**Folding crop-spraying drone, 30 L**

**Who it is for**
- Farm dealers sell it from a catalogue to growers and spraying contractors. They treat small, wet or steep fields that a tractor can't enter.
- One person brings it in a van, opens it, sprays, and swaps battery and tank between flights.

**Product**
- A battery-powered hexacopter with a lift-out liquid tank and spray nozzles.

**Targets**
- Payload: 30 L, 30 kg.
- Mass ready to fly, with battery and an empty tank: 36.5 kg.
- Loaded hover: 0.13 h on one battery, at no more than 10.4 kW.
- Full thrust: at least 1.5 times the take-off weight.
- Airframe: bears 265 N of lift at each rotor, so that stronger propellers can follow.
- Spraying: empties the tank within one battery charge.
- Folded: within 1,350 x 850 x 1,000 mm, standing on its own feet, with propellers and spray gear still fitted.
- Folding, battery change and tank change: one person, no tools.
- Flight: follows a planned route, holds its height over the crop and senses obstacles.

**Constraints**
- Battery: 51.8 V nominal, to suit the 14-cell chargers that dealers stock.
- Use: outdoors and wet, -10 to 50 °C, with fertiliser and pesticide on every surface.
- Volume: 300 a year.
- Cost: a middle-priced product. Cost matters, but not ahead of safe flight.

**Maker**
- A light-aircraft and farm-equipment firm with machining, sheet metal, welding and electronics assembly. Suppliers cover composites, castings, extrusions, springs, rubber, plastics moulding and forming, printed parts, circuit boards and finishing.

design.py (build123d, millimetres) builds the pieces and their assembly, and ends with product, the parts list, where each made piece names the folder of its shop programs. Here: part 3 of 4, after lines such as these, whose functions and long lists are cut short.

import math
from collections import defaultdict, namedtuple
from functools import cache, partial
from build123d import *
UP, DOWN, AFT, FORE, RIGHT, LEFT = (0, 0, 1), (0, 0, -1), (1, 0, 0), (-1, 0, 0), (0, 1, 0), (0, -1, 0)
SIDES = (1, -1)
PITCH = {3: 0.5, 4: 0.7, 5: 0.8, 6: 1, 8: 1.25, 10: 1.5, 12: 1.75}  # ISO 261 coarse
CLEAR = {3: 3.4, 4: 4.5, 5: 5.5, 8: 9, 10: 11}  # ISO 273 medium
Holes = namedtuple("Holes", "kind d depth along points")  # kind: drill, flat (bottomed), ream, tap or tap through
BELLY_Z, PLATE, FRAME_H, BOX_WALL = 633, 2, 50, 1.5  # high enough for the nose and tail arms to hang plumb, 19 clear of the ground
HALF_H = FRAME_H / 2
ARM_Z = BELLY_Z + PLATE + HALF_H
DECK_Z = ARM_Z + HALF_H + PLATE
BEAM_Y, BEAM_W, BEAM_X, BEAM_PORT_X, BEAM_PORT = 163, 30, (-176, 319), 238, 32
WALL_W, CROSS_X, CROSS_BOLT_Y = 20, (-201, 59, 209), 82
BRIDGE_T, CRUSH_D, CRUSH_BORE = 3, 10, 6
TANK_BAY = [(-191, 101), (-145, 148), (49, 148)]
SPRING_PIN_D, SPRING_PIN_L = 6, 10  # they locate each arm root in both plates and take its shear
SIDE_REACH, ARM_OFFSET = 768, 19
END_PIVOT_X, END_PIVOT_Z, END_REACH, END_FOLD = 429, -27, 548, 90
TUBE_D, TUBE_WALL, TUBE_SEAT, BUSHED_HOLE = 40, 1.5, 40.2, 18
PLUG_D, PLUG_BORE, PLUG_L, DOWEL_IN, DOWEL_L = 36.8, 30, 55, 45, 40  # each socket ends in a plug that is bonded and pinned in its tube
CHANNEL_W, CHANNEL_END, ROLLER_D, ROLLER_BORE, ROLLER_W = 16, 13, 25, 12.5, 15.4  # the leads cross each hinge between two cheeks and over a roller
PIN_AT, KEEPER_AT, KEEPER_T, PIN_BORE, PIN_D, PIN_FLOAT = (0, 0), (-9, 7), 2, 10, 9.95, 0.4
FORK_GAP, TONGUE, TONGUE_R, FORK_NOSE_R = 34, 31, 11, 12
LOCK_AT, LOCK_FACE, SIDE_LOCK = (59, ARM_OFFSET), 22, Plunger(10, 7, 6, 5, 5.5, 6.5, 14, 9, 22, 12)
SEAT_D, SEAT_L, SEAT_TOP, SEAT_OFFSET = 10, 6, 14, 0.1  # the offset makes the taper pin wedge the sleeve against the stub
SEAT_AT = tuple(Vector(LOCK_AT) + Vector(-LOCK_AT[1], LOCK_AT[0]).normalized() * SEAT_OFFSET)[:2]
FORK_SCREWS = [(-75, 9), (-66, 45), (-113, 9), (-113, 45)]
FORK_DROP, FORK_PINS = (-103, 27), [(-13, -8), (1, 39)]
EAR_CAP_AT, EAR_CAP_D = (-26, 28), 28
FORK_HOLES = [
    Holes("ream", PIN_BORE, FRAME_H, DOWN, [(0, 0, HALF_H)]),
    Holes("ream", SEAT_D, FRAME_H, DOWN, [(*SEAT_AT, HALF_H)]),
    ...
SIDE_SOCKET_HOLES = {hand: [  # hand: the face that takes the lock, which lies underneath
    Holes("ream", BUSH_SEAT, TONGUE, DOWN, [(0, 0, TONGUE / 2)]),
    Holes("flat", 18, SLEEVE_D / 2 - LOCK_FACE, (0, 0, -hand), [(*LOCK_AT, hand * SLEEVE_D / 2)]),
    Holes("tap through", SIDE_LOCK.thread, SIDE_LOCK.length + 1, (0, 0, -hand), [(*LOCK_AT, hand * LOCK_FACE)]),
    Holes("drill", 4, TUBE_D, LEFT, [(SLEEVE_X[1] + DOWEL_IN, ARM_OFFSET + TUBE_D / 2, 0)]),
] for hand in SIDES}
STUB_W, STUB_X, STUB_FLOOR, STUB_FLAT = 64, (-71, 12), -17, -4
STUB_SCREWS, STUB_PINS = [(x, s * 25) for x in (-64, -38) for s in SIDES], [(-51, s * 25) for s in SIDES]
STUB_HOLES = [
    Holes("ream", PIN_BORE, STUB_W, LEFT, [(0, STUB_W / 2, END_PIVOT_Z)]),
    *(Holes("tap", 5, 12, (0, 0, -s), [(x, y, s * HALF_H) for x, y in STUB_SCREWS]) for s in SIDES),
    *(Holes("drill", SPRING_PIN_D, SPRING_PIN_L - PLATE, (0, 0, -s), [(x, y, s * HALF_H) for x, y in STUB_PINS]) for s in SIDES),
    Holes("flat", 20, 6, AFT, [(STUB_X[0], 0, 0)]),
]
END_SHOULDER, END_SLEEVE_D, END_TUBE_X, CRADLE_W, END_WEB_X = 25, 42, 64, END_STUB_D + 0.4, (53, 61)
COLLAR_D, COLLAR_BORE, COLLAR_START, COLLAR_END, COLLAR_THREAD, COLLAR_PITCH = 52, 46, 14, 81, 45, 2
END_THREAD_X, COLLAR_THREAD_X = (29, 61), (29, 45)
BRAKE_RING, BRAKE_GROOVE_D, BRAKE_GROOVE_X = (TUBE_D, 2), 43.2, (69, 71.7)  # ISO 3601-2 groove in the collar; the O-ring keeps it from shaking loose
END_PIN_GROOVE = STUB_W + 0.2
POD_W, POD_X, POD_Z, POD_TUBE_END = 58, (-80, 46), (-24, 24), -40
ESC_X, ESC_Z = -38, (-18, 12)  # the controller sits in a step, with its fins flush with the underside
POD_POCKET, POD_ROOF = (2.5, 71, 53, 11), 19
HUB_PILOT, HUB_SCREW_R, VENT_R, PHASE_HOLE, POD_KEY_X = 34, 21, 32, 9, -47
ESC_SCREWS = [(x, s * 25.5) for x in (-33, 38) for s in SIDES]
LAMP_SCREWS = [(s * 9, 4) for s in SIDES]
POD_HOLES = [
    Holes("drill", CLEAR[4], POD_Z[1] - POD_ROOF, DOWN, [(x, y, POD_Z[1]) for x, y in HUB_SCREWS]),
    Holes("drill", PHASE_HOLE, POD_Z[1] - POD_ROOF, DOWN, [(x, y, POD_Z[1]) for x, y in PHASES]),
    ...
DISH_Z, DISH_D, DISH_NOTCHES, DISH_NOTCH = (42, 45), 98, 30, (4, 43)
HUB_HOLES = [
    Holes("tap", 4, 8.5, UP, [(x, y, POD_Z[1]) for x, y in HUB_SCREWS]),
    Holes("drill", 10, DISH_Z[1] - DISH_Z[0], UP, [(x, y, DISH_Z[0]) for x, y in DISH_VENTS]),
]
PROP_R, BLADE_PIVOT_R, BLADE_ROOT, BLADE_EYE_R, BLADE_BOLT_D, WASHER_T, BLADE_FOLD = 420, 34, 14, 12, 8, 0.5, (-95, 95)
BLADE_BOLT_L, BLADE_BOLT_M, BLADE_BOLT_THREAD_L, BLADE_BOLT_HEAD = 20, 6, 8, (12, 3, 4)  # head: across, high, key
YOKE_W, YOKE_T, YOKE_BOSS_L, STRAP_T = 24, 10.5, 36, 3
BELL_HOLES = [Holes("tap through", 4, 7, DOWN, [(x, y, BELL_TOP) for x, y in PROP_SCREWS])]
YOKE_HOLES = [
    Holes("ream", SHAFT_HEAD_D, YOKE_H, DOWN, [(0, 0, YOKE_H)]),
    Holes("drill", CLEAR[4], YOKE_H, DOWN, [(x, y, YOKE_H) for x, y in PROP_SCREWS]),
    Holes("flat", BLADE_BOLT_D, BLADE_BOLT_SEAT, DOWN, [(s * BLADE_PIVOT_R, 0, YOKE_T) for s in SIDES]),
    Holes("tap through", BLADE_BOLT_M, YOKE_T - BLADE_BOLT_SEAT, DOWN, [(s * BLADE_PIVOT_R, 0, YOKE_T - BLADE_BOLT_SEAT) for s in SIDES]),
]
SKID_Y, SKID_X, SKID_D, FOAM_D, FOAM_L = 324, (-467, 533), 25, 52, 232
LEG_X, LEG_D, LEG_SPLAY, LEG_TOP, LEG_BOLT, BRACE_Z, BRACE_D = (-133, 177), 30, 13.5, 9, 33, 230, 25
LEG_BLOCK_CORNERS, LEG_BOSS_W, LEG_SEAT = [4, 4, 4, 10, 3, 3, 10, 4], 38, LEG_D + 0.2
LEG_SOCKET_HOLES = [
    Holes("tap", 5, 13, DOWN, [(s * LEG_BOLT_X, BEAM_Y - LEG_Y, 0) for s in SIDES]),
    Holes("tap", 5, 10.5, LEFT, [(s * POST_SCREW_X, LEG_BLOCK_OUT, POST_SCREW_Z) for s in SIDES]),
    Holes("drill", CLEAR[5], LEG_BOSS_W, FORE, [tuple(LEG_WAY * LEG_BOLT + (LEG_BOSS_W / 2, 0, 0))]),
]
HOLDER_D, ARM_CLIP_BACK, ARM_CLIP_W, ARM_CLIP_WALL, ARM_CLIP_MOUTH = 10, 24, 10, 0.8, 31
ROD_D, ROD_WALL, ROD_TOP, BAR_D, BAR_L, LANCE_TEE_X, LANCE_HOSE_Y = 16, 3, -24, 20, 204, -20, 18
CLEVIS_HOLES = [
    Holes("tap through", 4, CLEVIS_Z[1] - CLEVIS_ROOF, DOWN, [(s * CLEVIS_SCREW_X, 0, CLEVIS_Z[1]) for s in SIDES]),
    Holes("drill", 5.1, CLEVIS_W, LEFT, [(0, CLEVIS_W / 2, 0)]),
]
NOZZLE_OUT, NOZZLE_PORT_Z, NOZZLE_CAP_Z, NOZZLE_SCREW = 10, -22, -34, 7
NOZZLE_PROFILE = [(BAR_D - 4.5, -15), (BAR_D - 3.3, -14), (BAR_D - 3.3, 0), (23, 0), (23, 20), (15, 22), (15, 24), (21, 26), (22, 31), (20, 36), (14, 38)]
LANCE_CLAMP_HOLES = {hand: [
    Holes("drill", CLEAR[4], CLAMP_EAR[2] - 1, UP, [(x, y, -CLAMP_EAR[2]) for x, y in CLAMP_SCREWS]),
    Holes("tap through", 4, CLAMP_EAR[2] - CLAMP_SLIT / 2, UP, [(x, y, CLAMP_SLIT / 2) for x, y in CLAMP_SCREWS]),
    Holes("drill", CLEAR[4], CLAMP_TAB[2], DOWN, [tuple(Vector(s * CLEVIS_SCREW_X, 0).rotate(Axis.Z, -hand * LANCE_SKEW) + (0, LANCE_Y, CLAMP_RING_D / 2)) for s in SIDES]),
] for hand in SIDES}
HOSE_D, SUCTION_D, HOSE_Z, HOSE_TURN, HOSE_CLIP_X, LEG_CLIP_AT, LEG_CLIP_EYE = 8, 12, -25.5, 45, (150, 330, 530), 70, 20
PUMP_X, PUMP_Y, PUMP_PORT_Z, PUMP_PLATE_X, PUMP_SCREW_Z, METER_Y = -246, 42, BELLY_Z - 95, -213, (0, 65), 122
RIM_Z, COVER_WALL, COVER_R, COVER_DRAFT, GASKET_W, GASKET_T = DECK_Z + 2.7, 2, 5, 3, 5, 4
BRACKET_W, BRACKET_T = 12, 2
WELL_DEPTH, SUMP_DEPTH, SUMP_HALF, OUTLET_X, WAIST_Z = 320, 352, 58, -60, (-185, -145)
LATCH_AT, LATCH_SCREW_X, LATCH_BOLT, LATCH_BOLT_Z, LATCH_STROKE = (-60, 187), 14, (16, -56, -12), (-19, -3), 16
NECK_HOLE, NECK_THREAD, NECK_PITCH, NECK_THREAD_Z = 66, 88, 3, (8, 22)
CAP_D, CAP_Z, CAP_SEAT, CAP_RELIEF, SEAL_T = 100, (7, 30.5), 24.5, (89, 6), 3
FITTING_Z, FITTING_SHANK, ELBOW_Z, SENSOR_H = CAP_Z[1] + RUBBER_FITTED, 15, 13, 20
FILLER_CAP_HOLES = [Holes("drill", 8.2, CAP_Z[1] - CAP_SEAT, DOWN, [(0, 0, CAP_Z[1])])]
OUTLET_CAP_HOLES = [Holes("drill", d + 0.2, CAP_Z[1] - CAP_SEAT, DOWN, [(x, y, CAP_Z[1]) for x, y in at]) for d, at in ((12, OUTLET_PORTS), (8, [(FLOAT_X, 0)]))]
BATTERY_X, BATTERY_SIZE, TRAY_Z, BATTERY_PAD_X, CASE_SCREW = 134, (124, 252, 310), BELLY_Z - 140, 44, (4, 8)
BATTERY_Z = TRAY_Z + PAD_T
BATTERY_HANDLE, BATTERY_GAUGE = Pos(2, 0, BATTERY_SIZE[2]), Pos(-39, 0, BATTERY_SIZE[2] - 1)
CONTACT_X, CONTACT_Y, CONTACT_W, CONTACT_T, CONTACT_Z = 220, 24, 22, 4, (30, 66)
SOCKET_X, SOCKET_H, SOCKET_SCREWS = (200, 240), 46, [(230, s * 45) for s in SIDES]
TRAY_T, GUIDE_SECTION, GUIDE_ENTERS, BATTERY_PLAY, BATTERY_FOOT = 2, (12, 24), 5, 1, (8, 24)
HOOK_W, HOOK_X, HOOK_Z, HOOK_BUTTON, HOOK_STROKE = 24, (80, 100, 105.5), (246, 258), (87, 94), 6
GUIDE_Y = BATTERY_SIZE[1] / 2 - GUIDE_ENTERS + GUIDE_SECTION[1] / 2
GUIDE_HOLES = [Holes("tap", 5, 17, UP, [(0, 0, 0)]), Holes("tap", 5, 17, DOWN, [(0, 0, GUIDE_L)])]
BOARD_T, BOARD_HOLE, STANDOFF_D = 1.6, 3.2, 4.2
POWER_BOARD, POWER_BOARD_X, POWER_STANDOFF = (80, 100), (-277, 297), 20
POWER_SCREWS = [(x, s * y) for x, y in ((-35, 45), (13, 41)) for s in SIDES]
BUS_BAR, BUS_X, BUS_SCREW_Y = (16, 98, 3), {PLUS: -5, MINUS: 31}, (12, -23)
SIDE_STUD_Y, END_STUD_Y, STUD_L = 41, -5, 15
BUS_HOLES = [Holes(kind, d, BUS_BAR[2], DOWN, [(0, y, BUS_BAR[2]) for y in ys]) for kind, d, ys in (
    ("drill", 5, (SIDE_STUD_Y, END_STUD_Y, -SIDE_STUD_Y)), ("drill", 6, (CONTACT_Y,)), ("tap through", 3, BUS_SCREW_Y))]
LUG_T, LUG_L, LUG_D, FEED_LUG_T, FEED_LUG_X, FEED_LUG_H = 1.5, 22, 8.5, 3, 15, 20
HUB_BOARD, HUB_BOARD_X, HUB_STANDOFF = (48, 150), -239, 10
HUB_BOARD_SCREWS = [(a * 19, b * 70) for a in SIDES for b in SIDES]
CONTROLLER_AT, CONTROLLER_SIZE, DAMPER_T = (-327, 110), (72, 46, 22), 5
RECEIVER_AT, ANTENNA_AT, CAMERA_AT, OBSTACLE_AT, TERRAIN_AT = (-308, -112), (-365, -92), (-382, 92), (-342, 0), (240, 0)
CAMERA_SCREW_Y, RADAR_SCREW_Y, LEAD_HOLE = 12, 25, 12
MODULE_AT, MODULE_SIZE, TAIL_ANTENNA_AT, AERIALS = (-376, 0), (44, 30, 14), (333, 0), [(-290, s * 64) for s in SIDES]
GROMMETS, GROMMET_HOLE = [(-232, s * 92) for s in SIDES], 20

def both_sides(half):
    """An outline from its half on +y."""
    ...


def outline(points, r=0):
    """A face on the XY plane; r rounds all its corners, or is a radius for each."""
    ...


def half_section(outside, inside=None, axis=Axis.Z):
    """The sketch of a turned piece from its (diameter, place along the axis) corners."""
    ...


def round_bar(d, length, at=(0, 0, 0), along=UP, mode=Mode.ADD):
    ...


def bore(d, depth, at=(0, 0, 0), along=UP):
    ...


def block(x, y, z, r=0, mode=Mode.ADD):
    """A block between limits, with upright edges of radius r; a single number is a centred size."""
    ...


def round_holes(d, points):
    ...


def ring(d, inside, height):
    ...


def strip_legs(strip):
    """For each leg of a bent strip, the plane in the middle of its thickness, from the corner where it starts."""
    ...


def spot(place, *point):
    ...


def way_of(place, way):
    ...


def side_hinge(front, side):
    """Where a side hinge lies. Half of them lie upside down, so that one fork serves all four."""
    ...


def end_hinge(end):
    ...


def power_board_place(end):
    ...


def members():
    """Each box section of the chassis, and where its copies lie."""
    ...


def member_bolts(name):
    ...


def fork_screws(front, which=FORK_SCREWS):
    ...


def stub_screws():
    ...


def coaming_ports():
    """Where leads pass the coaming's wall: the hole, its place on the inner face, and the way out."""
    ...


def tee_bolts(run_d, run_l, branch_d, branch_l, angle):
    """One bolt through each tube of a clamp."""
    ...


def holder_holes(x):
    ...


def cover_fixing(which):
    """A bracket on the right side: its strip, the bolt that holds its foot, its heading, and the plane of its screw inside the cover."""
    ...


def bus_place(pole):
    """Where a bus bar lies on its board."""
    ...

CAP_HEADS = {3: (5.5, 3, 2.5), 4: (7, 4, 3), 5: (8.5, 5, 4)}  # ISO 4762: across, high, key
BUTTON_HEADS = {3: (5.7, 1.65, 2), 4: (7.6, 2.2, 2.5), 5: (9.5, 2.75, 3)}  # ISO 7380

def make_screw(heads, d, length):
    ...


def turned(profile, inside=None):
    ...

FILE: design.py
def make_speed_controller():
    (x, length, width, r), (low, high) = POD_POCKET, ESC_Z
    with BuildPart() as part:
        block((x - length / 2 + 3, x + length / 2 - 1), width - 2, (low, high), r)
        block((x - 39.5, x + 39.5), POD_W, (low - 2.5, low), 4)
        for y in range(-18, 19, 6):
            block((x - 36, x + 36), 2, (low - 6, low))
        for at in ESC_SCREWS:
            bore(CLEAR[3], 3, (*at, low), DOWN)
    return part.part


def make_lamp():
    with BuildPart() as part:
        extrude(Pos(0, 0, -12) * outline(both_sides([(0, 19), (8, 19), (20, 14)]), [0, 3, 3, 3, 3, 0]), 32)
        for y, z in LAMP_SCREWS:
            bore(CLEAR[3], 3, (0, y, z), AFT)
            bore(6.4, 20, (2, y, z), AFT)
    return part.part


def battery_screws():
    return [Pos(a * 52, b * 118, BATTERY_SIZE[2] - 3) for a in SIDES for b in SIDES]

def make_battery():
    """Its tapered foot finds the bay, and a flared groove in each end runs on a guide."""
    (length, width, high), (taper, foot), (back, face, _), (low, top) = BATTERY_SIZE, BATTERY_FOOT, HOOK_X, HOOK_Z
    seat, on_socket, half = DECK_Z + SOCKET_H - BATTERY_Z + 0.5, Pos(-BATTERY_X, 0, DECK_Z - BATTERY_Z + 1), GUIDE_SECTION[0] / 2 + 0.4
    fittings = [BATTERY_HANDLE * make_battery_handle(), BATTERY_GAUGE * make_battery_gauge()]
    contacts = [on_socket * make_data_contact(), *(on_socket * Pos(0, s * CONTACT_Y) * make_battery_contact() for s in SIDES)]
    groove_side = [(half + taper, 0), (half + taper, foot / 2), (half, 2 * foot), (half, DECK_Z - BATTERY_Z + 5)]
    with BuildPart() as part:
        block(length, width, (foot, high), 6)
        loft([Pos(0, 0, z) * outline(both_sides([(k - length / 2, width / 2 - k), (length / 2 - k, width / 2 - k)]), 6) for z, k in ((0, taper), (foot, 0))])
        block((0, 83), 110, (seat, high), 2)
        block((0, face), 118, (seat, high - 22), 3)
        block((back - HOOK_STROKE, face), HOOK_W + 0.4, (low - 0.2, top + 0.2), mode=Mode.SUBTRACT)
        block((HOOK_BUTTON[0] - HOOK_STROKE, HOOK_BUTTON[1]), HOOK_W + 0.4, (top, high), mode=Mode.SUBTRACT)
        block((-58, -21), 82, (high - 1, high), 4, Mode.SUBTRACT)
        add(fittings + contacts, mode=Mode.SUBTRACT)
        for at in battery_screws():
            bore(9, 3, at.position)
            bore(CASE_SCREW[0], CASE_SCREW[1] + 2, at.position, DOWN)
        for s in SIDES:
            section = Plane.XZ.offset(s * width / 2) * outline(groove_side + [(-x, z) for x, z in groove_side[::-1]])
            extrude(section, GUIDE_ENTERS + 0.5, both=True, mode=Mode.SUBTRACT)
    return part.part


def make_battery_screw():
    return make_screw(BUTTON_HEADS, *CASE_SCREW)


def make_battery_latch():
    """Its bevel rides over the socket's shroud, and a spring in the case pushes it into the window there. The thumb draws the button toward the handle."""
    (back, face, tip), (low, top) = HOOK_X, HOOK_Z
    with BuildPart() as part:
        extrude(Plane.XZ * outline([(back, low), (face, low), (tip, top - 3), (tip, top), (back, top)]), HOOK_W / 2, both=True)
        block(HOOK_BUTTON, HOOK_W, (top, BATTERY_SIZE[2] - 6), 1)
    return part.part


def make_battery_handle():
    with BuildPart() as part:
        extrude(Plane.YZ * outline([(-107, 0), (107, 0), (107, 42), (-107, 42)], [0, 0, 12, 12]), 14, both=True)
        extrude(Plane.YZ * outline([(-80, 0), (80, 0), (80, 29), (-80, 29)], [0, 0, 10, 10]), 14, both=True, mode=Mode.SUBTRACT)
        for s in SIDES:
            block(33, (s * 78, s * 108), (-4, 16), 2)
            block(45, (s * 72, s * 114), (-7, -4), 2)  # flange inside the case
    return part.part


def make_battery_gauge():
    with BuildPart() as part:
        block(28, 72, (-3, 2), 2)
        block(34, 78, (-5, -3), 2)  # flange inside the case
        round_bar(14, 3.5, (0, -21, 0))
    return part.part


def make_battery_contact():
    low, high = CONTACT_Z
    with BuildPart() as part:
        block((CONTACT_X, CONTACT_X + CONTACT_T), CONTACT_W, (low - 8, high))
        chamfer(part.edges().group_by(Axis.Z)[-1], 1)
        round_bar(13, SOCKET_X[1] - CONTACT_X, (CONTACT_X, 0, low), AFT)
    return part.part


def make_data_contact():
    """Three pins for the battery's CAN bus on their carrier."""
    (low, high), x = CONTACT_Z, SOCKET_X[0] + 10
    with BuildPart() as part:
        block((x - 4, SOCKET_X[1]), 16, (low - 4, low + 4))
        for y in (-5, 0, 5):
            round_bar(2.5, high - low - 10, (x, y, low))
    return part.part


def make_battery_socket():
    (front, back), contact, data = SOCKET_X, make_battery_contact(), make_data_contact()
    low, top = (BATTERY_Z - DECK_Z + z for z in HOOK_Z)
    with BuildPart() as part:
        block(SOCKET_X, 132, (0, SOCKET_H + 40), 1)
        block((front, back - 5), 121, (SOCKET_H, SOCKET_H + 40), mode=Mode.SUBTRACT)
        block((front, back), HOOK_W + 2, (low - 2, top + 0.5), mode=Mode.SUBTRACT)
        add(data, mode=Mode.SUBTRACT)
        for s in SIDES:
            add(Pos(0, s * CONTACT_Y) * contact, mode=Mode.SUBTRACT)
        for at in SOCKET_SCREWS:
            bore(5, 12, (*at, 0))
    return part.part


def make_ring_lug():
    with BuildPart() as part:
        block((-5, 11), 10, (0, LUG_T), 3)
        round_bar(LUG_D, LUG_L - 10, (10, 0, LUG_D / 2), AFT)
        bore(5.3, LUG_T)
    return part.part


def make_feed_lug():
    with BuildPart() as part:
        block((-7.5, FEED_LUG_X), 15, (0, FEED_LUG_T), 4)
        round_bar(13, FEED_LUG_H, (FEED_LUG_X, 0, 0))
        bore(6.4, FEED_LUG_T)
    return part.part


def make_power_module():
    with BuildPart() as part:
        block(*MODULE_SIZE[:2], (0, MODULE_SIZE[2]), 3)
    return part.part


def make_aerial():
    return turned([(6, -85), (9, -82), (10, -6), (14, -6), (14, 0), (8, 0), (8, 9)])


def make_tank_latch():
    (width, tip, tail), (low, high) = LATCH_BOLT, LATCH_BOLT_Z
    with BuildPart() as part:
        block(2 * LATCH_SCREW_X + 10, (tip + LATCH_STROKE + 2, 7), (low - 3, 0), 3)
        block(width + 0.4, (tip, tail + LATCH_STROKE), (low - 0.2, high + 0.2), mode=Mode.SUBTRACT)
        block(10.4, (tail - 10, tail + LATCH_STROKE), (low - 3, low), mode=Mode.SUBTRACT)
        for s in SIDES:
            bore(3, 8, (s * LATCH_SCREW_X, 0, 0), DOWN)
    return part.part


def make_tank_latch_bolt():
    """The tank pushes it back by its bevel, and it springs into the tank's pocket; a finger draws it by the tab."""
    (width, tip, tail), (low, high) = LATCH_BOLT, LATCH_BOLT_Z
    with BuildPart() as part:
        extrude(Plane.YZ * outline([(tip, low), (tail, low), (tail, high), (tip + 12, high), (tip, low + 1.5)]), width / 2, both=True)
        block(10, (tail - 10, tail), (low - 22, low), 2)
    return part.part


def make_flight_controller():
    length, width, high = CONTROLLER_SIZE
    with BuildPart() as part:
        block(length, width, (0, high), 4)
        for y in range(-15, 16, 6):
            block(length - 16, (y - 1.5, y + 1.5), (high - 4, high), mode=Mode.SUBTRACT)
    return part.part


def make_receiver():
    with BuildPart() as part:
        block(46, 32, (0, 14), 3)
    return part.part


def make_satellite_antenna():
    return turned([(50, 0), (50, 11), (42, 16)])


def sensor(length, width, high, screw_y, lens=0):
    """A sensor that hangs by two M3 screws."""
    with BuildPart() as part:
        block(length, width, (-high, 0), 5)
        if lens:
            round_bar(lens, length / 2 + 6, (0, 0, -high / 2), FORE)
        for s in SIDES:
            bore(3, 8, (0, s * screw_y, 0), DOWN)
    return part.part


def grommet(hole, t, lead=None):
    inside = lead or hole - 4
    return turned([(hole - 1, -2), (hole + 1.6, 0), (hole, 0), (hole, t), (hole + 4, t), (hole + 4, t + 1.5)], [(inside, -2), (inside, t + 1.5)])


def make_ear_cap():
    """Closes the hole through which a front arm's leads are guided into the stub."""
    hole = GROMMET_HOLE
    return turned([(hole - 1, -2), (hole + 1.6, 0), (hole, 0), (hole, PLATE), (EAR_CAP_D, PLATE), (EAR_CAP_D, PLATE + 2), (EAR_CAP_D - 2, PLATE + 4), (hole + 3, PLATE + 4), (hole, PLATE + 2)])


def make_sealing_washer():
    return ring(7, 3, 1)


def make_cable_bush():
    return ring(BUSHED_HOLE + 0.4, 15.5, 8)


def make_motor_lead_bush():
    return ring(PHASE_HOLE + 0.3, 6.4, DISH_Z[1] - POD_ROOF)


def make_beam_plug():
    with BuildPart() as part:
        block((0, 2), BEAM_W, FRAME_H - 0.4)
        block((-10, 0), BEAM_W - 2 * BOX_WALL - 1, FRAME_H - 2 * BOX_WALL - 1)
        for x in (-8, -4):
            block((x, x + 2), BEAM_W - 2 * BOX_WALL + 0.8, FRAME_H - 2 * BOX_WALL + 0.8)
    return part.part


def make_skid_plug():
    return turned([(SKID_D - 4, -12), (SKID_D - 2.2, -11), (SKID_D - 2.2, 0), (SKID_D, 0), (SKID_D, 2)])


def make_arm_clip():
    """Its jaw is smaller than the tube, so that it grips the folded arm."""
    r, t, half = TUBE_D / 2 - 0.2, ARM_CLIP_WALL, ARM_CLIP_MOUTH / 2
    lip = math.sqrt(r ** 2 - half ** 2)
    with BuildPart() as part:
        with BuildSketch():
            for out, mode in ((t, Mode.ADD), (0, Mode.SUBTRACT)):
                Circle(r + out, mode=mode)
                add(outline(both_sides([(t - out - ARM_CLIP_BACK, 6 + out), (0, 6 + out)]), 1 + out), mode=mode)
                add(outline(both_sides([(lip, half + 1.3 * out), (lip + 5, half + 1.3 * out + 4)])), mode=mode)
            split(bisect_by=Plane.YZ.offset(lip + 4), keep=Keep.BOTTOM)
        extrude(amount=ARM_CLIP_W / 2, both=True)
        bore(CLEAR[4], t, (-ARM_CLIP_BACK, 0, 0), AFT)
    return part.part


def make_hose_clip():
    with BuildPart() as part:
        with BuildSketch(Plane.YZ):
            Circle(TUBE_D / 2 + 1.2)
            with Locations((0, HOSE_Z + 1.5)):
                RectangleRounded(HOSE_D + 2.4, HOSE_D + 5.4, 4)
            Circle(TUBE_D / 2, mode=Mode.SUBTRACT)
            round_holes(HOSE_D + 0.2, [(0, HOSE_Z)])
        extrude(amount=3, both=True)
    return part.part


def make_leg_hose_clip():
    with BuildPart() as part:
        round_bar(LEG_D + 2.4, 6, (-3, 0, 0), AFT)
        round_bar(HOSE_D + 2.8, 6, (0, LEG_CLIP_EYE, -3))
        bore(LEG_D, 20, (-10, 0, 0), AFT)
        bore(HOSE_D + 0.2, 6, (0, LEG_CLIP_EYE, -3))
    return part.part


def make_nozzle_body():
    """Plugs into the bar. The outlet hangs under it, inboard of the anti-drip valve's cap."""
    with BuildPart() as part:
        revolve(half_section(NOZZLE_PROFILE, axis=Axis.X), Axis.X)
        round_bar(19, -NOZZLE_CAP_Z, (NOZZLE_OUT, 0, 0), DOWN)
        round_bar(16, 8, (NOZZLE_OUT, 0, NOZZLE_CAP_Z), DOWN)
        round_bar(12, 20, (NOZZLE_OUT, 0, NOZZLE_PORT_Z), FORE)
        bore(5, 20, (NOZZLE_OUT, 0, NOZZLE_PORT_Z), FORE)
        bore(6, 24, (NOZZLE_OUT, 0, NOZZLE_CAP_Z - 8))
        bore(3, BAR_D / 2, (-NOZZLE_SCREW, 0, 0))
    return part.part


def make_nozzle_cap():
    return turned([(8, -18), (10, -13), (20, -13), (23, -10), (23, 0)], [(1.5, -18), (6, -12), (6, -9), (16, -9), (16, 0)])


def make_lance_tee():
    with BuildPart() as part:
        round_bar(BAR_D + 3, 8, (-4, 0, 0), AFT)
        block(8, 6, (NOZZLE_PORT_Z, 0))
        round_bar(13, 36, (-18, 0, NOZZLE_PORT_Z), AFT)
        round_bar(10, LANCE_HOSE_Y, (0, 0, NOZZLE_PORT_Z), RIGHT)
        round_bar(12, 6 - NOZZLE_PORT_Z, (0, LANCE_HOSE_Y, 0), DOWN)
        bore(BAR_D, 8, (-4, 0, 0), AFT)
        bore(6, 36, (-18, 0, NOZZLE_PORT_Z), AFT)
        bore(5, LANCE_HOSE_Y, (0, 0, NOZZLE_PORT_Z), RIGHT)
        bore(6, 3 - NOZZLE_PORT_Z, (0, LANCE_HOSE_Y, 0), DOWN)
    return part.part


def make_pump():
    """Stands on its head: the inlet points down, and the outlet forward."""
    back = PUMP_PLATE_X - PUMP_X
    with BuildPart() as part:
        block(56, 58, (-20, 22), 8)
        round_bar(52, 58, (0, 0, 22))
        block((18, back), 36, (-12, 76))
        round_bar(SUCTION_D, 36, along=DOWN)
        round_bar(HOSE_D + 4, 40, along=FORE)
        bore(8, 36, along=DOWN)
        bore(6, 40, along=FORE)
        for z in PUMP_SCREW_Z:
            bore(4, 8, (back, 0, z), FORE)
    return part.part


def make_flowmeter():
    back = PUMP_PLATE_X - PUMP_X
    with BuildPart() as part:
        block((-18, back), 30, 32, 4)
        round_bar(HOSE_D + 4, 40, along=FORE)
        round_bar(14, 25, along=RIGHT)
        bore(6, 40, along=FORE)
        bore(HOSE_D, 29, (0, -4, 0), RIGHT)
        bore(4, 8, (back, 0, 0), FORE)
    return part.part


def make_branch_tee():
    with BuildPart() as part:
        round_bar(13, 36, (-18, 0, 0), AFT)
        round_bar(HOSE_D, 25, along=LEFT)
        bore(6, 36, (-18, 0, 0), AFT)
        bore(5, 25, along=LEFT)
    return part.part


def make_outlet_elbow():
    with BuildPart() as part:
        round_bar(12, FITTING_SHANK, along=DOWN)
        round_bar(18, 22)
        round_bar(SUCTION_D, 26, (0, 0, ELBOW_Z), RIGHT)
        bore(7.5, FITTING_SHANK + 18, (0, 0, -FITTING_SHANK))
        bore(8, 28, (0, -2, ELBOW_Z), RIGHT)
    return part.part


def make_float_switch():
    return turned([(6, -44), (6, -FITTING_SHANK), (8, -FITTING_SHANK), (8, 0), (14, 0), (14, 6), (10, 6), (10, SENSOR_H)])


def make_strainer():
    with BuildPart() as part:
        revolve(half_section([(52, -48), (58, 0), (75.5, 0), (75.5, 9)], [(0, -48), (0, -47), (50, -47), (56, 2), (72, 2), (72, 9)]), Axis.Z)
        with BuildSketch(Plane.XY.offset(-44)), PolarLocations(27, 12):  # windows of the mesh
            Rectangle(10, 8)
        extrude(amount=38, mode=Mode.SUBTRACT)
    return part.part


def make_breather():
    with BuildPart() as part:
        round_bar(8, FITTING_SHANK, along=DOWN)
        round_bar(22, 8)
        extrude(Pos(0, 0, 0.5) * outline([(-5, 0), (5, 0), (11, 57), (-11, 57)], 3), 7)
        bore(3, FITTING_SHANK + 4, (0, 0, -FITTING_SHANK))
        bore(2.5, 57, (0, 0, 3.5), RIGHT)
    return part.part


# ---- What is made and what is bought

BLACK, GRAPHITE, BLACK_PLASTIC = "#1b1b1d anodised", "#373737 anodised", "#1c1c1c plastic"
AL, AL_STRONG, AL_SHEET, STAINLESS = "aluminium 6061-T6", "aluminium 7075-T6", "aluminium 5052-H32", "stainless steel 420"


def thread(male, d, start, end, pitch=None):
    return {"male": male, "d": d, "pitch": pitch or PITCH[d], "from": list(start), "to": list(end)}


def tapped(holes):
    return [thread(False, h.d, at, Vector(h.along) * h.depth + at) for h in holes if h.kind.startswith("tap") for at in h.points]


CAP_THREAD = thread(False, NECK_THREAD, (0, 0, CAP_Z[0]), (0, 0, CAP_SEAT - CAP_RELIEF[1]), NECK_PITCH)
SIDE_SOCKETS, LANCE_CLAMPS = {1: "Side socket A", -1: "Side socket B"}, {1: "Lance clamp A", -1: "Lance clamp B"}
MADE = {  # material, finish, threads
    **{name: (AL, BLACK) for name in ("Top deck", "Bottom deck", "Side beam", "Front beam", "Cross beam", "Nose wall", "Tail wall", "Skid", "Front holder post", "Rear holder post")},
    **{name: (AL, BLACK, tapped(holder_holes(x))) for name, x in zip(("Front arm holder", "Rear arm holder"), LEG_X)},
    **{name: (AL, GRAPHITE) for name in ("Bridge", "Hub strap", "Lance rod", "Lance bar")},
    **{name: (AL_SHEET, BLACK) for name in ("Battery tray", "Pump bracket")},
    **{name: (AL_SHEET, "aluminium") for name in ("Nose bracket", "Cheek bracket", "Tail bracket", "Rail bracket")},
    **{name: ("PA6-GF30", BLACK_PLASTIC) for name in ("Blade CW", "Blade CCW", "Swept blade CW", "Swept blade CCW", "Skid clamp", "Brace clamp A", "Brace clamp B")},
    **{name: ("foam", "black rubber") for name in ("Hood gasket", "Tail gasket", "Rail gasket", "Skid sleeve", "Damping pad")},
    **{name: (AL_STRONG, BLACK) for name in ("Side tube", "End tube")},
    **{name: (AL_STRONG, BLACK, tapped(SIDE_SOCKET_HOLES[hand])) for hand, name in SIDE_SOCKETS.items()},
    "Crush sleeve": (AL, "aluminium"),
    "Leg": (AL, "aluminium"),
    "Leg brace": (AL, "aluminium"),
    "Leg socket": (AL, BLACK, tapped(LEG_SOCKET_HOLES)),
    "Battery guide": ("acetal (POM)", BLACK_PLASTIC, tapped(GUIDE_HOLES)),
    "Hinge fork": (AL_STRONG, BLACK, tapped(FORK_HOLES)),
    "Hinge bush": ("phosphor bronze", "bronze"),
    "Side pin": (STAINLESS, "stainless steel"),
    "End pin": (STAINLESS, "stainless steel"),
    "Lead roller": ("acetal (POM)", BLACK_PLASTIC),
    "End stub": (AL_STRONG, BLACK, tapped(STUB_HOLES)),
    "End socket": (AL_STRONG, BLACK, [thread(True, COLLAR_THREAD, *((x, 0, 0) for x in END_THREAD_X), COLLAR_PITCH)]),
    "Lock collar": (AL_STRONG, BLACK, [thread(False, COLLAR_THREAD, *((x, 0, 0) for x in COLLAR_THREAD_X), COLLAR_PITCH)]),
    "Motor pod": (AL, GRAPHITE, tapped(POD_HOLES)),
    "Stator hub": (AL, GRAPHITE, tapped(HUB_HOLES)),
    "Rotor bell": (AL_STRONG, GRAPHITE, tapped(BELL_HOLES)),
    "Motor shaft": (STAINLESS, "stainless steel"),
    "Propeller hub": (AL_STRONG, GRAPHITE, tapped(YOKE_HOLES)),
    **{name: (AL, GRAPHITE, tapped(LANCE_CLAMP_HOLES[hand])) for hand, name in LANCE_CLAMPS.items()},
    "Hood": ("ASA", "#e01512 plastic"),
    "Rear cover": ("ASA", "#e02c2a plastic"),
    "Tank": ("HDPE", "#e4e4e2 plastic"),
    "Tank neck": ("HDPE", "#e4e4e2 plastic", [thread(True, NECK_THREAD, *((0, 0, z) for z in NECK_THREAD_Z), NECK_PITCH)]),
    "Filler cap": ("PP", BLACK_PLASTIC, [CAP_THREAD, *tapped(FILLER_CAP_HOLES)]),
    "Outlet cap": ("PP", BLACK_PLASTIC, [CAP_THREAD, *tapped(OUTLET_CAP_HOLES)]),
    "Cap seal": ("rubber FKM", "black rubber"),
    "Rest pad": ("rubber EPDM", "black rubber"),
    "Power board": ("FR4", "green plastic"),
    "Hub board": ("FR4", "green plastic"),
    "Bus bar": ("copper", "#c8641e paint", tapped(BUS_HOLES)),
    "Coaming": ("PA12", BLACK_PLASTIC),
    "Coaming gasket": ("foam", "black rubber"),
    "Bearing spacer": (AL, "aluminium"),
    "Lance knuckle": (AL, GRAPHITE),
    "Lance clevis": (AL, GRAPHITE, tapped(CLEVIS_HOLES)),
    "Tank foot": ("HDPE", "#e4e4e2 plastic"),
    "Rub strip": ("ASA", BLACK_PLASTIC),
    "Blade bush": ("phosphor bronze", "bronze"),
}
# A screw that gets neither a lock nut nor thread lock is bought with a nylon patch (DIN 267-28); it is listed by its plain standard
SCREWS = {  # heads, diameter, length
    "Frame bolt": (CAP_HEADS, 5, 65),
    "Leg bolt": (CAP_HEADS, 5, 45),
    "Frame screw, thread lock": (BUTTON_HEADS, 5, 12),
    "Long screw": (BUTTON_HEADS, 5, 16),
    "Lance bolt": (BUTTON_HEADS, 5, 30),
    "Pod screw": (CAP_HEADS, 4, 20),
    "Clamp screw": (CAP_HEADS, 4, 16),
    "Unit screw, thread lock": (CAP_HEADS, 4, 12),
    "Bracket screw": (BUTTON_HEADS, 4, 8),
    "Propeller screw, thread lock": (BUTTON_HEADS, 4, 35),
    "Bus screw, thread lock": (BUTTON_HEADS, 3, 5),
    "Small screw": (BUTTON_HEADS, 3, 8),
    "Small screw, thread lock": (BUTTON_HEADS, 3, 8),
}
BATTERY = ("plug-in smart lithium polymer battery 14S 51.8 V 32 Ah of 25C cells, 300 A lasting and 550 A for 10 s, in a hard case with spring latch, "
    "with protection (BMS) that reports on CAN, thermistor, fuse and power switch")
SOCKET = "anti-spark blade socket 75 V, 300 A lasting and 550 A for 10 s, with data pins, guide shroud and potted leads"
PLUNGER = "stainless spring index plunger M10 with hardened 6 mm taper pin, spring 15 to 30 N"
TANK_LATCH = "spring slam latch with 16 mm bolt and finger tab"
MOTOR = "frameless sensorless brushless outrunner motor 9018, wound stator and 42-pole magnet ring, 100 rpm/V, 52 V, 4500 W peak"
NOZZLE = "flat-fan pressure nozzle 110-015 with anti-drip valve, for 20 mm tube and 8 mm hose"


def hung_by(y):
    return tapped([Holes("tap", 3, 8, DOWN, [(0, s * y, 0) for s in SIDES])])


def backed_by(heights):
    return tapped([Holes("tap", 4, 8, FORE, [(PUMP_PLATE_X - PUMP_X, 0, z) for z in heights])])


STANDARD = {
    "Frame nut": "ISO7040 M5", "Clinch nut": "CLINCH M3", "Small back nut": "ISO4035 M8", "Large back nut": "ISO4035 M12",
    "Dowel": f"ISO2338 4x{DOWEL_L}", "E-clip": "DIN6799 8", "Friction washer": "NYLON M5", "Wave washer": "DIN137 M5",
    "Collar O-ring": "ORING {}x{}".format(*BRAKE_RING),
    "Bearing inner ring": "BEARING 6001", "Bearing outer ring": "BEARING 6001",
    "Long standoff": f"STANDOFF M3x{POWER_STANDOFF}", "Short standoff": f"STANDOFF M3x{HUB_STANDOFF}",
    "Bus stud": f"STUD M5x{STUD_L}", "Feed stud": f"STUD M6x{STUD_L}", "Feed nut": "ISO7040 M6",
}
UNITS = {  # as sold, material, finish, grams, threads
    "Motor stator": (MOTOR, "copper", "copper", 480),
    "Motor magnet ring": (MOTOR, "steel", GRAPHITE, 200),
    "Speed controller": ("potted sensorless ESC 14S 120 A with finned heat sink and lamp output", "aluminium", GRAPHITE, 140),
    "Arm lamp": ("green LED navigation lamp 12 V 1 W", "PC", "#79b868 plastic", 16),
    "Battery": (BATTERY, "ABS", "#b4b4b4 plastic", 10764, tapped([Holes("tap", CASE_SCREW[0], CASE_SCREW[1] + 2, DOWN, [tuple(at.position) for at in battery_screws()])])),
    "Battery handle": (BATTERY, "PA6", "#3a3a3a plastic", 110),
    "Battery gauge": (BATTERY, "PC", "#3a3a3a plastic", 10),
    "Battery latch": (BATTERY, "acetal (POM)", "white plastic", 12),
    "Battery screw": (BATTERY, "stainless steel", "blackened steel", 1, [thread(True, CASE_SCREW[0], (0, 0, 0), (0, 0, -CASE_SCREW[1]))]),
    "Battery socket": (SOCKET, "PA6-GF30", BLACK_PLASTIC, 110, tapped([Holes("tap", 5, 12, UP, [(*at, 0) for at in SOCKET_SCREWS])])),
    "Battery contact": (SOCKET, "copper", "copper", 45),
    "Data contact": (SOCKET, "PA6-GF30", BLACK_PLASTIC, 6),
    "Ring lug": ("crimped ring terminal M5 for 6 to 10 mm2, with shrink sleeve", "copper", "tinned copper", 3.5),
    "Feed lug": ("crimped right-angle ring terminal M6 for 35 mm2, with shrink sleeve", "copper", "tinned copper", 16),
    "Power module": ("potted power module, 24 to 120 V in, 5 V 3 A and 12 V 2 A out, each short-circuit proof", "aluminium", "#55585a paint", 35),
    "Flight controller": ("agricultural flight controller with IMU, barometer, two CAN ports and two supply inputs, 5 V 2 W", "aluminium", "#55585a paint", 90),
    "Receiver": ("radio control and video link receiver 12 V 8 W, with camera port and two aerial sockets", "ABS", BLACK_PLASTIC, 35),
    "Aerial": ("2.4 GHz whip antenna with M8 bulkhead foot and coaxial lead", "TPE", "black rubber", 12, [thread(True, 8, (0, 0, 0), (0, 0, 9))]),
    "Satellite antenna": ("RTK GNSS receiver with compass on CAN, 5 to 12 V 1 W; a pair gives the heading", "ABS", BLACK_PLASTIC, 35),
    "Camera": ("FPV camera 12 V 1 W, IP67", "aluminium", BLACK, 45, hung_by(CAMERA_SCREW_Y)),
    "Obstacle radar": ("24 GHz obstacle radar sensor 12 V 2 W, IP67", "PC", BLACK_PLASTIC, 100, hung_by(RADAR_SCREW_Y)),
    "Terrain radar": ("24 GHz terrain radar sensor 12 V 1.5 W, IP67", "PC", BLACK_PLASTIC, 70, hung_by(RADAR_SCREW_Y)),
    "Grommet": ("cable grommet for a 20 mm hole", "rubber EPDM", "black rubber", 1),
    "Ear cap": ("blanking grommet for a 20 mm hole", "rubber EPDM", "black rubber", 3),
    "Beam grommet": ("cable grommet for a 32 mm hole", "rubber EPDM", "black rubber", 1.5),
    "Sealing washer": ("sealing washer 3 x 7 x 1", "rubber EPDM", "black rubber", 0.05),
    "Feed grommet": ("sealing grommet for a 20 mm hole and 11.5 mm cable", "rubber EPDM", "black rubber", 2),
    "Data grommet": ("sealing grommet for a 12 mm hole and 4 mm cable", "rubber EPDM", "black rubber", 1),
    "Spring pin": (f"slotted spring pin ISO 8752, {SPRING_PIN_D} x {SPRING_PIN_L}", "stainless steel", "blackened stainless steel", 1.4),
    "Wave spring": ("bearing preload wave spring for a 28 mm bore, 3 mm free, 50 N at 1.5 mm", "stainless spring steel 301", "stainless steel", 0.5),
    "Lock seat": ("hardened taper bush 10 x 6 for a 6 mm index plunger", "stainless steel", "blackened stainless steel", 2.5),
    "Side lock": (PLUNGER, "stainless steel", "blackened stainless steel", 13, [thread(True, SIDE_LOCK.thread, (0, 0, 0), (0, 0, -SIDE_LOCK.length))]),
    "Side lock pin": (PLUNGER, "stainless steel", "#2a2a2a paint", 8),
    "Tank latch": (TANK_LATCH, "PA6-GF30", BLACK_PLASTIC, 20, tapped([Holes("tap", 3, 8, DOWN, [(s * LATCH_SCREW_X, 0, 0) for s in SIDES])])),
    "Tank latch bolt": (TANK_LATCH, "acetal (POM)", BLACK_PLASTIC, 14),
    "Keeper washer": ("large washer ISO 7094, 5.5 x 18 x 2", "stainless steel", "blackened stainless steel", 3.6),
    "Small fitting seal": ("flat seal 8 x 14 x 2", "rubber FKM", "black rubber", 0.4),
    "Large fitting seal": ("flat seal 12 x 18 x 2", "rubber FKM", "black rubber", 0.5),
    "Cable bush": ("cable bush for an 18 mm hole", "rubber EPDM", "black rubber", 0.7),
    "Motor lead bush": ("cable bush for a 9 mm hole", "rubber EPDM", "black rubber", 0.8),
    "Beam plug": ("ribbed tube insert 50 x 30", "TPE", "black rubber", 14),
    "Skid plug": ("tube end plug 25", "rubber EPDM", "black rubber", 6),
    "Arm clip": ("coated spring steel clip for 40 mm tube, 10 wide", "spring steel", "#1c1c1c paint", 7.5),
    "Hose clip": ("hose clip for 40 mm tube and 8 mm hose", "PA6", BLACK_PLASTIC, 1.5),
    "Leg hose clip": ("crossed hose clip for 30 mm tube and 8 mm hose", "PA6", BLACK_PLASTIC, 1.2),
    "Nozzle body": (NOZZLE, "acetal (POM)", "#2a2a2a plastic", 24, [thread(True, 16, (NOZZLE_OUT, 0, NOZZLE_CAP_Z),
        (NOZZLE_OUT, 0, NOZZLE_CAP_Z - 8), 1.5), thread(False, 3, (-NOZZLE_SCREW, 0, 8), (-NOZZLE_SCREW, 0, 0))]),
    "Nozzle cap": (NOZZLE, "acetal (POM)", "#c0281e plastic", 6, [thread(False, 16, (0, 0, 0), (0, 0, -9), 1.5)]),
    "Lance tee": ("push-in hose tee 8 mm with elbow inlet and 20 mm tube clip", "acetal (POM)", BLACK_PLASTIC, 11),
    "Branch tee": ("push-in hose tee 8 mm with stem", "acetal (POM)", BLACK_PLASTIC, 8),
    "Pump": ("brushless diaphragm pump 5 L/min with driver, 52 V 60 W, IP67", "PP", BLACK_PLASTIC, 340, backed_by(PUMP_SCREW_Z)),
    "Flowmeter": ("pulse flowmeter sensor 0.2 to 6 L/min, 5 V", "acetal (POM)", BLACK_PLASTIC, 45, backed_by([0])),
    "Outlet elbow": ("self-sealing quick coupling, elbow M12 to 12 mm hose", "acetal (POM)", "#505050 plastic", 10, [thread(True, 12, (0, 0, 0), (0, 0, -FITTING_SHANK))]),
    "Level sensor": ("liquid level sensor M8, 5 V, with plug-in lead", "PP", "white plastic", 8, [thread(True, 8, (0, 0, 0), (0, 0, -FITTING_SHANK))]),
    "Strainer": ("strainer basket, 50 mesh filter", "PP", "white plastic", 14),
    "Breather": ("tank breather valve M8 with spout", "PP", BLACK_PLASTIC, 8, [thread(True, 8, (0, 0, 0), (0, 0, -FITTING_SHANK))]),
    "Blade bolt, thread lock": (f"low-head shoulder screw {BLADE_BOLT_D} x {BLADE_BOLT_L}, M{BLADE_BOLT_M}", "stainless steel", "blackened steel", 12,
        [thread(True, BLADE_BOLT_M, (0, 0, -BLADE_BOLT_L), (0, 0, -BLADE_BOLT_L - BLADE_BOLT_THREAD_L))]),
    "Blade washer": (f"acetal thrust washer {BLADE_BOLT_D} x {YOKE_W} x {WASHER_T}", "acetal (POM)", BLACK_PLASTIC, 0.3),
}


def folder(name):
    return name.lower().replace(" ", "_")


def pieces():
    listed = {name: {"folder": folder(name), **dict(zip(("material", "finish", "threads"), row))} for name, row in MADE.items()}
    listed |= {name: {"bought": f"{'ISO4762' if heads is CAP_HEADS else 'ISO7380'} M{d}x{length}", "material": "stainless steel",
        "finish": "blackened stainless steel"} for name, (heads, d, length) in SCREWS.items()}
    listed["Small screw"]["finish"] = "stainless steel"
    listed |= {name: {"bought": sold} for name, sold in STANDARD.items()}
    for name in ("Frame nut", "Feed nut", "Bus stud", "Feed stud", "Clinch nut", "Small back nut", "Large back nut", "Dowel", "E-clip", "Wave washer"):
        listed[name] |= {"material": "stainless steel", "finish": "stainless steel"}
    listed |= {name: dict(zip(("bought", "material", "finish", "grams", "threads"), row)) for name, row in UNITS.items()}
    listed["Arm clip"]["flexible"] = True  # each jaw springs 4.5 aside
    listed["Wave spring"]["flexible"] = True
    return listed


def clinch_hole(which):
    strip = cover_fixing(which)[0]
    leg, out = strip_legs(strip)[-1], 1 if which == "cheek" else -1
    return Holes("drill", STANDOFF_D, strip.t, tuple(leg.z_dir * -out), [tuple(leg.from_local_coords((strip.cuts[-1][1], 0, out * strip.t / 2)))])


# ---- Where each copy lies, what holds it, and the order in which it goes in

places, bodies, roots, sockets, seats = defaultdict(list), defaultdict(list, frame=[]), {}, {}, {}
order, joins, joints, stops, drives, cables = [], [], [], [], [], []
SIDE_ARMS = {"front right": (True, 1), "front left": (True, -1), "rear right": (False, 1), "rear left": (False, -1)}
END_ARMS = {"nose": -1, "tail": 1}
# Neighbours turn opposite ways, as yaw control needs
SPIN = {"nose": 1, "front right": -1, "rear right": 1, "tail": -1, "rear left": 1, "front left": -1}  # 1: anticlockwise from above
SWEPT_ROTORS = ("rear right", "front left")  # their blades lead with the kinked edge
PARKED = Rot(0, 0, 90)
RATED_TORQUE, PEAK_TORQUE, PEAK_RPM = 5, 10, 3700  # N m at 52 A and at 105 A in the windings; the speed controllers hold this speed limit
PEAK_THRUST = 265
OVER = Rot(180, 0, 0)


def listed(v):
    return [round(c, 6) for c in v]


def facing(at, way):
    return Location(Plane(tuple(at), z_dir=way))


def put(steps, name, where, way=UP, travel=80, body="frame", join=None):
    """One step: copies of a piece come from this way, in their own coordinates. join: (the other copy, how)."""
    where, names = where if isinstance(where, list) else [where], []
    for place in where:
        places[name].append(place)
        names.append(f"{name}-{len(places[name])}")
    bodies[body] += names
    steps.append({"put": names, "from": listed(way_of(where[0], way)), "travel": travel} if steps else {"put": names})
    joins.extend([copy, *join] for copy in names if join)
    return names[0]


def screw(steps, name, where, body="frame"):
    return put(steps, name, where, UP, SCREWS[name][2] + 3, body)


def fit(steps, name, group, way, travel):
    steps += [{"group": name, "steps": group}, {"put": ["@" + name], "from": listed(way), "travel": travel}]


def together(steps):
    steps[-2]["put"] += steps[-1]["put"]
    steps.pop()


def joint(name, kind, on, moves, at, axis, **more):
    joints.append({"name": name, "type": kind, "on": on, "moves": moves, "at": listed(at), "axis": listed(axis), **more})


def copy_of(name, body):
    return next(c for c in bodies[body] if c.rpartition("-")[0] == name)


def on_deck(points, z=DECK_Z):
    """Screw places on the top deck; one that holds a cover bracket stands on its foot."""
    feet = [cover_fixing(which)[1] for which in ("nose", "cheek", "tail", "rail")]
    return [Pos(x, y, z + BRACKET_T * any(math.dist((x, abs(y)), foot) < 0.1 for foot in feet)) for x, y in points]


def under(points, z=BELLY_Z):
    return [Pos(x, y, z) * OVER for x, y in points]

def arm_axis(arm):
    """Upright on an arm's axis, beside its hinge."""
    if arm in END_ARMS:
        return end_hinge(END_ARMS[arm])
    place = side_hinge(*SIDE_ARMS[arm]) * Pos(0, ARM_OFFSET)
    return place if way_of(place, UP).Z > 0 else place * OVER


def root_pins(arm, z):
    """The two spring pins of an arm's root whose lower ends lie at that height."""
    at, pins = (arm_axis(arm), STUB_PINS) if arm in END_ARMS else (side_hinge(*SIDE_ARMS[arm]), FORK_PINS)
    return [Pos(p.X, p.Y, z) for p in (spot(at, *pin) for pin in pins)]


def fit_root(steps, arm, name, at):
    """The fixed half of a hinge gets the pins that locate it on its deck, and a fork the seat for its lock."""
    group = []
    half = roots[arm] = put(group, name, at)
    if arm in SIDE_ARMS:
        seats[arm] = put(group, "Lock seat", facing(spot(at, *SEAT_AT) - (0, 0, SEAT_TOP), DOWN), UP, 15, join=(half, "press"))
    put(group, "Spring pin", root_pins(arm, at.position.Z - HALF_H - PLATE), DOWN, 15, join=(half, "press"))
    fit(steps, f"{half} with its pins", group, UP, 80)
    return half


def pin_roots(arms, top):
    for arm in arms:
        put(order, "Spring pin", root_pins(arm, top - SPRING_PIN_L), UP, 15, join=(roots[arm], "press"))


def bushed_socket(arm, name, at, pivot):
    """A socket with the roller for its leads and its two hinge bushes. pivot: amid the tongue, with z along the pin."""
    body, group = f"{arm} arm", []
    socket = sockets[arm] = put(group, name, at, body=body)
    if arm in END_ARMS:
        put(group, "Cable bush", at * facing((END_WEB_X[0], 0, 0), AFT), UP, 75, body, (socket, "press"))
    put(group, "Lead roller", pivot * Pos(0, 0, -ROLLER_W / 2), FORE, 55, body)
    for turn in (Rot(), OVER):
        put(group, "Hinge bush", pivot * turn * Pos(0, 0, TONGUE / 2), UP, 25, body, (socket, "press"))
    return socket, group


def fit_side_hinge(steps, arm):
    at = side_hinge(*SIDE_ARMS[arm])
    fork = fit_root(steps, arm, "Hinge fork", at)
    socket, group = bushed_socket(arm, SIDE_SOCKETS[round(way_of(at, DOWN).Z)], at, at)
    fit(steps, f"{arm} socket", group, way_of(at, LEFT), 50)
    put(steps, "Side pin", Pos(at.position) * Pos(0, 0, PIN_FLOAT / 2 - HALF_H - PLATE), DOWN, 55)
    keeper = Pos(spot(at, *KEEPER_AT)) * Pos(0, 0, -HALF_H - PLATE) * OVER  # without it the pin drops through the deck, and the arm is free
    put(steps, "Keeper washer", keeper, UP, 10)
    screw(steps, "Frame screw, thread lock", keeper * Pos(0, 0, KEEPER_T))
    stops.append({"joint": f"{arm} fold", "at": 0, "between": [socket, fork]})


def fit_end_hinge(arm):
    at = arm_axis(arm)
    stub = fit_root(order, arm, "End stub", at)
    socket, group = bushed_socket(arm, "End socket", at, at * Pos(0, 0, END_PIVOT_Z) * Rot(-90, 0, 0))
    fit(order, f"{arm} socket", group, DOWN, 70)
    pin = at * Pos(0, -STUB_W / 2, END_PIVOT_Z) * Rot(-90, 0, 0)
    put(order, "End pin", pin, DOWN, STUB_W + 9)
    put(order, "E-clip", pin * Pos(0, 0, END_PIN_GROOVE) * Rot(0, 0, -90), FORE, 20)
    stops.extend({"joint": f"{arm} fold", "at": angle, "between": [socket, stub]} for angle in (0, END_FOLD))


def fit_power_board(arm):
    """Each bus bar gets its studs and is screwed and soldered to the board; only the rear pair takes the battery's leads."""
    at, group = power_board_place(END_ARMS[arm]), []
    board = put(group, "Power board", at)
    for pole in BUS_X:
        place, studded = at * bus_place(pole), []
        bar = put(studded, "Bus bar", place, join=(board, "solder"))
        for name, holes in zip(("Bus stud", "Feed stud")[:1 + (arm == "tail")], BUS_HOLES):
            put(studded, name, [place * Pos(x, y) for x, y, _ in holes.points], DOWN, 20, join=(bar, "press"))
        fit(group, f"{bar} with its studs", studded, UP, 20)
        screw(group, "Bus screw, thread lock", [place * Pos(0, y, -BOARD_T) * OVER for y in BUS_SCREW_Y])
    fit(order, f"{arm} power board", group, UP, 60)
    screw(order, "Small screw", [at * Pos(x, y, BOARD_T) for x, y in POWER_SCREWS])


def lug_place(end, name, side, pole):
    """A lug on its stud, with x along its lead. At the ends of a bar, an arm's lug lies back to back on the trunk's."""
    y, turn = {"end": (-pole * END_STUD_Y, 0), "feed": (-pole * CONTACT_Y, 90 + 90 * pole)}.get(name, (side * end * SIDE_STUD_Y, side * end * 90))
    at = power_board_place(end) * Pos(BUS_X[pole], y, BOARD_T + BUS_BAR[2] + LUG_T * abs(side)) * Rot(0, 0, turn)
    return at * OVER if name == "trunk" else at


def fit_lugs():
    """The leads come with their lugs on, which pass every bush; the nuts are reached through the hatches."""
    for name, sides in (("trunk", SIDES), ("arm", SIDES), ("end", (0,))):
        for side in sides:
            lugs = [lug_place(end, name, side, pole) for end in SIDES for pole in BUS_X]
            put(order, "Ring lug", lugs)
            order[-1] = {"put": order[-1]["put"], "path": [[0, 0, STUD_L - 1 + (LUG_D - LUG_T) * (name == "trunk")], [0, -8 * side, 0] if side else [-12, 0, 0], [0, 0, 100]]}
            if name != "trunk":
                put(order, "Frame nut", [at * Pos(0, 0, LUG_T) for at in lugs], UP, 40)
    lugs = [lug_place(1, "feed", 0, pole) for pole in BUS_X]
    put(order, "Feed lug", lugs, UP, 90)
    put(order, "Feed nut", [at * Pos(0, 0, FEED_LUG_T) for at in lugs], UP, 90)


def close_power_bay():
    group = []
    seal = put(order, "Coaming gasket", Pos(0, 0, DECK_Z), join=("Top deck-1", "glue"))
    wall = put(group, "Coaming", Pos(0, 0, RIM_Z), join=(seal, "glue"))
    put(group, "Coaming gasket", Pos(0, 0, 2 * DECK_Z + FRAME_H - RIM_Z), join=(wall, "glue"))
    for d, at, out in coaming_ports():
        put(group, "Feed grommet" if d == GROMMET_HOLE else "Data grommet", Pos(0, 0, RIM_Z) * facing(at, out), UP, 10)
    fit(order, "coaming", group, UP, 100)
    fit_lugs()
    bridge = put(order, "Bridge", Pos(0, 0, DECK_Z + FRAME_H), UP, 50)
    top = DECK_Z + FRAME_H + BRIDGE_T
    pin_roots(("rear right", "rear left"), top)
    screw(order, "Frame screw, thread lock", on_deck(fork_screws(False), top))
    put(order, "Satellite antenna", Pos(*TAIL_ANTENNA_AT, top), join=(bridge, "glue"))


def hang(steps, name, at, z, screw_y, by="Small screw"):
    put(steps, name, Pos(*at, z), DOWN, 20)
    screw(steps, by, [Pos(at[0], at[1] + s * screw_y, z + PLATE) for s in SIDES])


def bolt_through(member, carried=0):
    screw(order, "Frame bolt", on_deck(member_bolts(member)))
    put(order, "Frame nut", under(member_bolts(member), BELLY_Z - carried), UP, 14)


def fit_chassis():
    belly = put(order, "Bottom deck", Pos(0, 0, BELLY_Z))
    put(order, "Long standoff", [power_board_place(end) * Pos(*at, -POWER_STANDOFF) for end in SIDES for at in POWER_SCREWS], DOWN, 25, join=(belly, "press"))
    put(order, "Grommet", [Pos(*at, BELLY_Z) for at in GROMMETS], UP, 10)
    hang(order, "Obstacle radar", OBSTACLE_AT, BELLY_Z, RADAR_SCREW_Y)
    hang(order, "Terrain radar", TERRAIN_AT, BELLY_Z, RADAR_SCREW_Y)
    put(order, "Aerial", [Pos(*at, BELLY_Z) for at in AERIALS], DOWN, 15)
    put(order, "Small back nut", [Pos(*at, BELLY_Z + PLATE) for at in AERIALS], UP, 15)
    latch = Pos(*LATCH_AT, BELLY_Z)
    put(order, "Tank latch", latch, DOWN, 20)
    put(order, "Tank latch bolt", latch, body="tank latch")
    together(order)
    screw(order, "Small screw", [latch * Pos(s * LATCH_SCREW_X, 0, PLATE) for s in SIDES])
    joint("tank latch", "slide", "frame", "tank latch", spot(latch, 0, 0, sum(LATCH_BOLT_Z) / 2), RIGHT, range=[0, LATCH_STROKE])
    for name, (beam, where) in members().items():
        for place in where:
            copy = put(order, name, place, way_of(place, UP), 60)
            if name == "Side beam":
                put(order, "Beam plug", place * Pos(beam.length / 2, 0, 0), AFT, 15, join=(copy, "press"))
                put(order, "Beam grommet", place * facing((BEAM_PORT_X - sum(BEAM_X) / 2, BOX_WALL - BEAM_W / 2, 0), LEFT), UP, 10)
    put(order, "Crush sleeve", [Pos(*at, BELLY_Z + PLATE) for name in members() for at in member_bolts(name)], UP, 55)
    for arm in ("front right", "front left"):
        fit_side_hinge(order, arm)
    for arm in END_ARMS:
        fit_end_hinge(arm)
        fit_power_board(arm)
    (front, _), _, (back, side) = TANK_BAY
    for beam, at, way in (("Side beam-1", (OUTLET_X, side), LEFT), ("Side beam-2", (OUTLET_X, -side), RIGHT), ("Front beam-1", (front, 0), AFT), ("Cross beam-1", (back, 0), FORE)):
        put(order, "Rub strip", Location(Plane((*at, ARM_Z), x_dir=Vector(UP).cross(Vector(way)), z_dir=way)), UP, 20, join=(beam, "glue"))

    group, below = [], DECK_Z - PLATE
    deck = put(group, "Top deck", Pos(0, 0, below))
    put(group, "Short standoff", [Pos(HUB_BOARD_X + x, y, below) for x, y in HUB_BOARD_SCREWS], DOWN, 15, join=(deck, "press"))
    put(group, "Grommet", [Pos(*at, below) for at in GROMMETS], UP, 10)
    put(group, "Cable bush", [Pos(*at, below - 3) for at in fork_screws(False, [FORK_DROP])], UP, 15, join=(deck, "press"))
    hang(group, "Camera", CAMERA_AT, below, CAMERA_SCREW_Y, "Small screw, thread lock")
    for arm in ("rear right", "rear left"):
        fit_side_hinge(group, arm)
    put(group, "Battery socket", Pos(0, 0, DECK_Z))
    put(group, "Battery contact", [Pos(0, s * CONTACT_Y, DECK_Z) for s in SIDES])
    together(group)
    put(group, "Data contact", Pos(0, 0, DECK_Z))
    together(group)
    screw(group, "Frame screw, thread lock", under(fork_screws(False, FORK_SCREWS[2:]) + SOCKET_SCREWS, below))
    fit(order, "top deck", group, UP, 80)
    pin_roots(("front right", "front left", *END_ARMS), DECK_Z)

    guides = [(BATTERY_X, s * GUIDE_Y) for s in SIDES]
    put(order, "Battery guide", [Pos(*at, TRAY_Z) for at in guides], DOWN, 60)
    for which in ("nose", "cheek", "tail", "rail"):
        _, (x, y), heading, _ = cover_fixing(which)
        for s in SIDES:
            at, hole, group = Pos(x, s * y, DECK_Z + BRACKET_T / 2) * Rot(0, 0, s * heading), clinch_hole(which), []
            bracket = put(group, f"{which.title()} bracket", at)
            put(group, "Clinch nut", at * facing(hole.points[0], hole.along) * Pos(0, 0, BRACKET_T), UP, 25, join=(bracket, "press"))
            fit(order, f"{bracket} with its nut", group, UP, 100)
    screw(order, "Long screw", on_deck(guides))
    screw(order, "Frame screw, thread lock", on_deck(fork_screws(True) + stub_screws()))
    screw(order, "Frame screw, thread lock", under(fork_screws(True) + stub_screws()))
    put(order, "Battery tray", Pos(BATTERY_X, 0, BELLY_Z - TRAY_T / 2), DOWN, 150)
    screw(order, "Long screw", under(guides, TRAY_Z - TRAY_T))
    put(order, "Rest pad", [Pos(BATTERY_X + s * BATTERY_PAD_X, 0, TRAY_Z) * Rot(0, 0, 90) for s in SIDES], UP, 300, join=("Battery tray-1", "glue"))
    bolt_through("Cross beam", TRAY_T)
    bolt_through("Nose wall")
    bolt_through("Tail wall")
    screw(order, "Frame bolt", under(fork_screws(False, FORK_SCREWS[:2])))
    fit_pumps()
    bolt_through("Front beam", PLATE)


def fit_pumps():
    group = []
    put(group, "Pump bracket", Pos(CROSS_X[0], 0, BELLY_Z - PLATE / 2))
    for s in SIDES:
        put(group, "Pump", Pos(PUMP_X, s * PUMP_Y, PUMP_PORT_Z), FORE, 30)
        at = Pos(PUMP_X, s * METER_Y, PUMP_PORT_Z) * Rot(90 - 90 * s, 0, 0)
        meter = put(group, "Flowmeter", at, FORE, 30)
        put(group, "Branch tee", at * Pos(0, 35, 0), RIGHT, 20, join=(meter, "press"))  # a push-in collet that can be released
        screw(group, "Bracket screw", [facing((PUMP_PLATE_X + PLATE, s * y, PUMP_PORT_Z + z), AFT) for y, z in [(METER_Y, 0), *((PUMP_Y, z) for z in PUMP_SCREW_Z)]])
    fit(order, "pump module", group, DOWN, 150)


def cross_bolts(where):
    screw(order, "Leg bolt", [at * Pos(0, 0, LEG_BOSS_W / 2) for at in where])
    put(order, "Frame nut", [at * Pos(0, 0, -LEG_BOSS_W / 2) * OVER for at in where], UP, 12)


def fit_tee(at, names, sizes):
    for name, place in zip(names, (at, at * Rot(0, 180, 0))):
        put(order, name, place, UP, 30)
    cross_bolts([at * Pos(x, y) for x, y in tee_bolts(*sizes)])
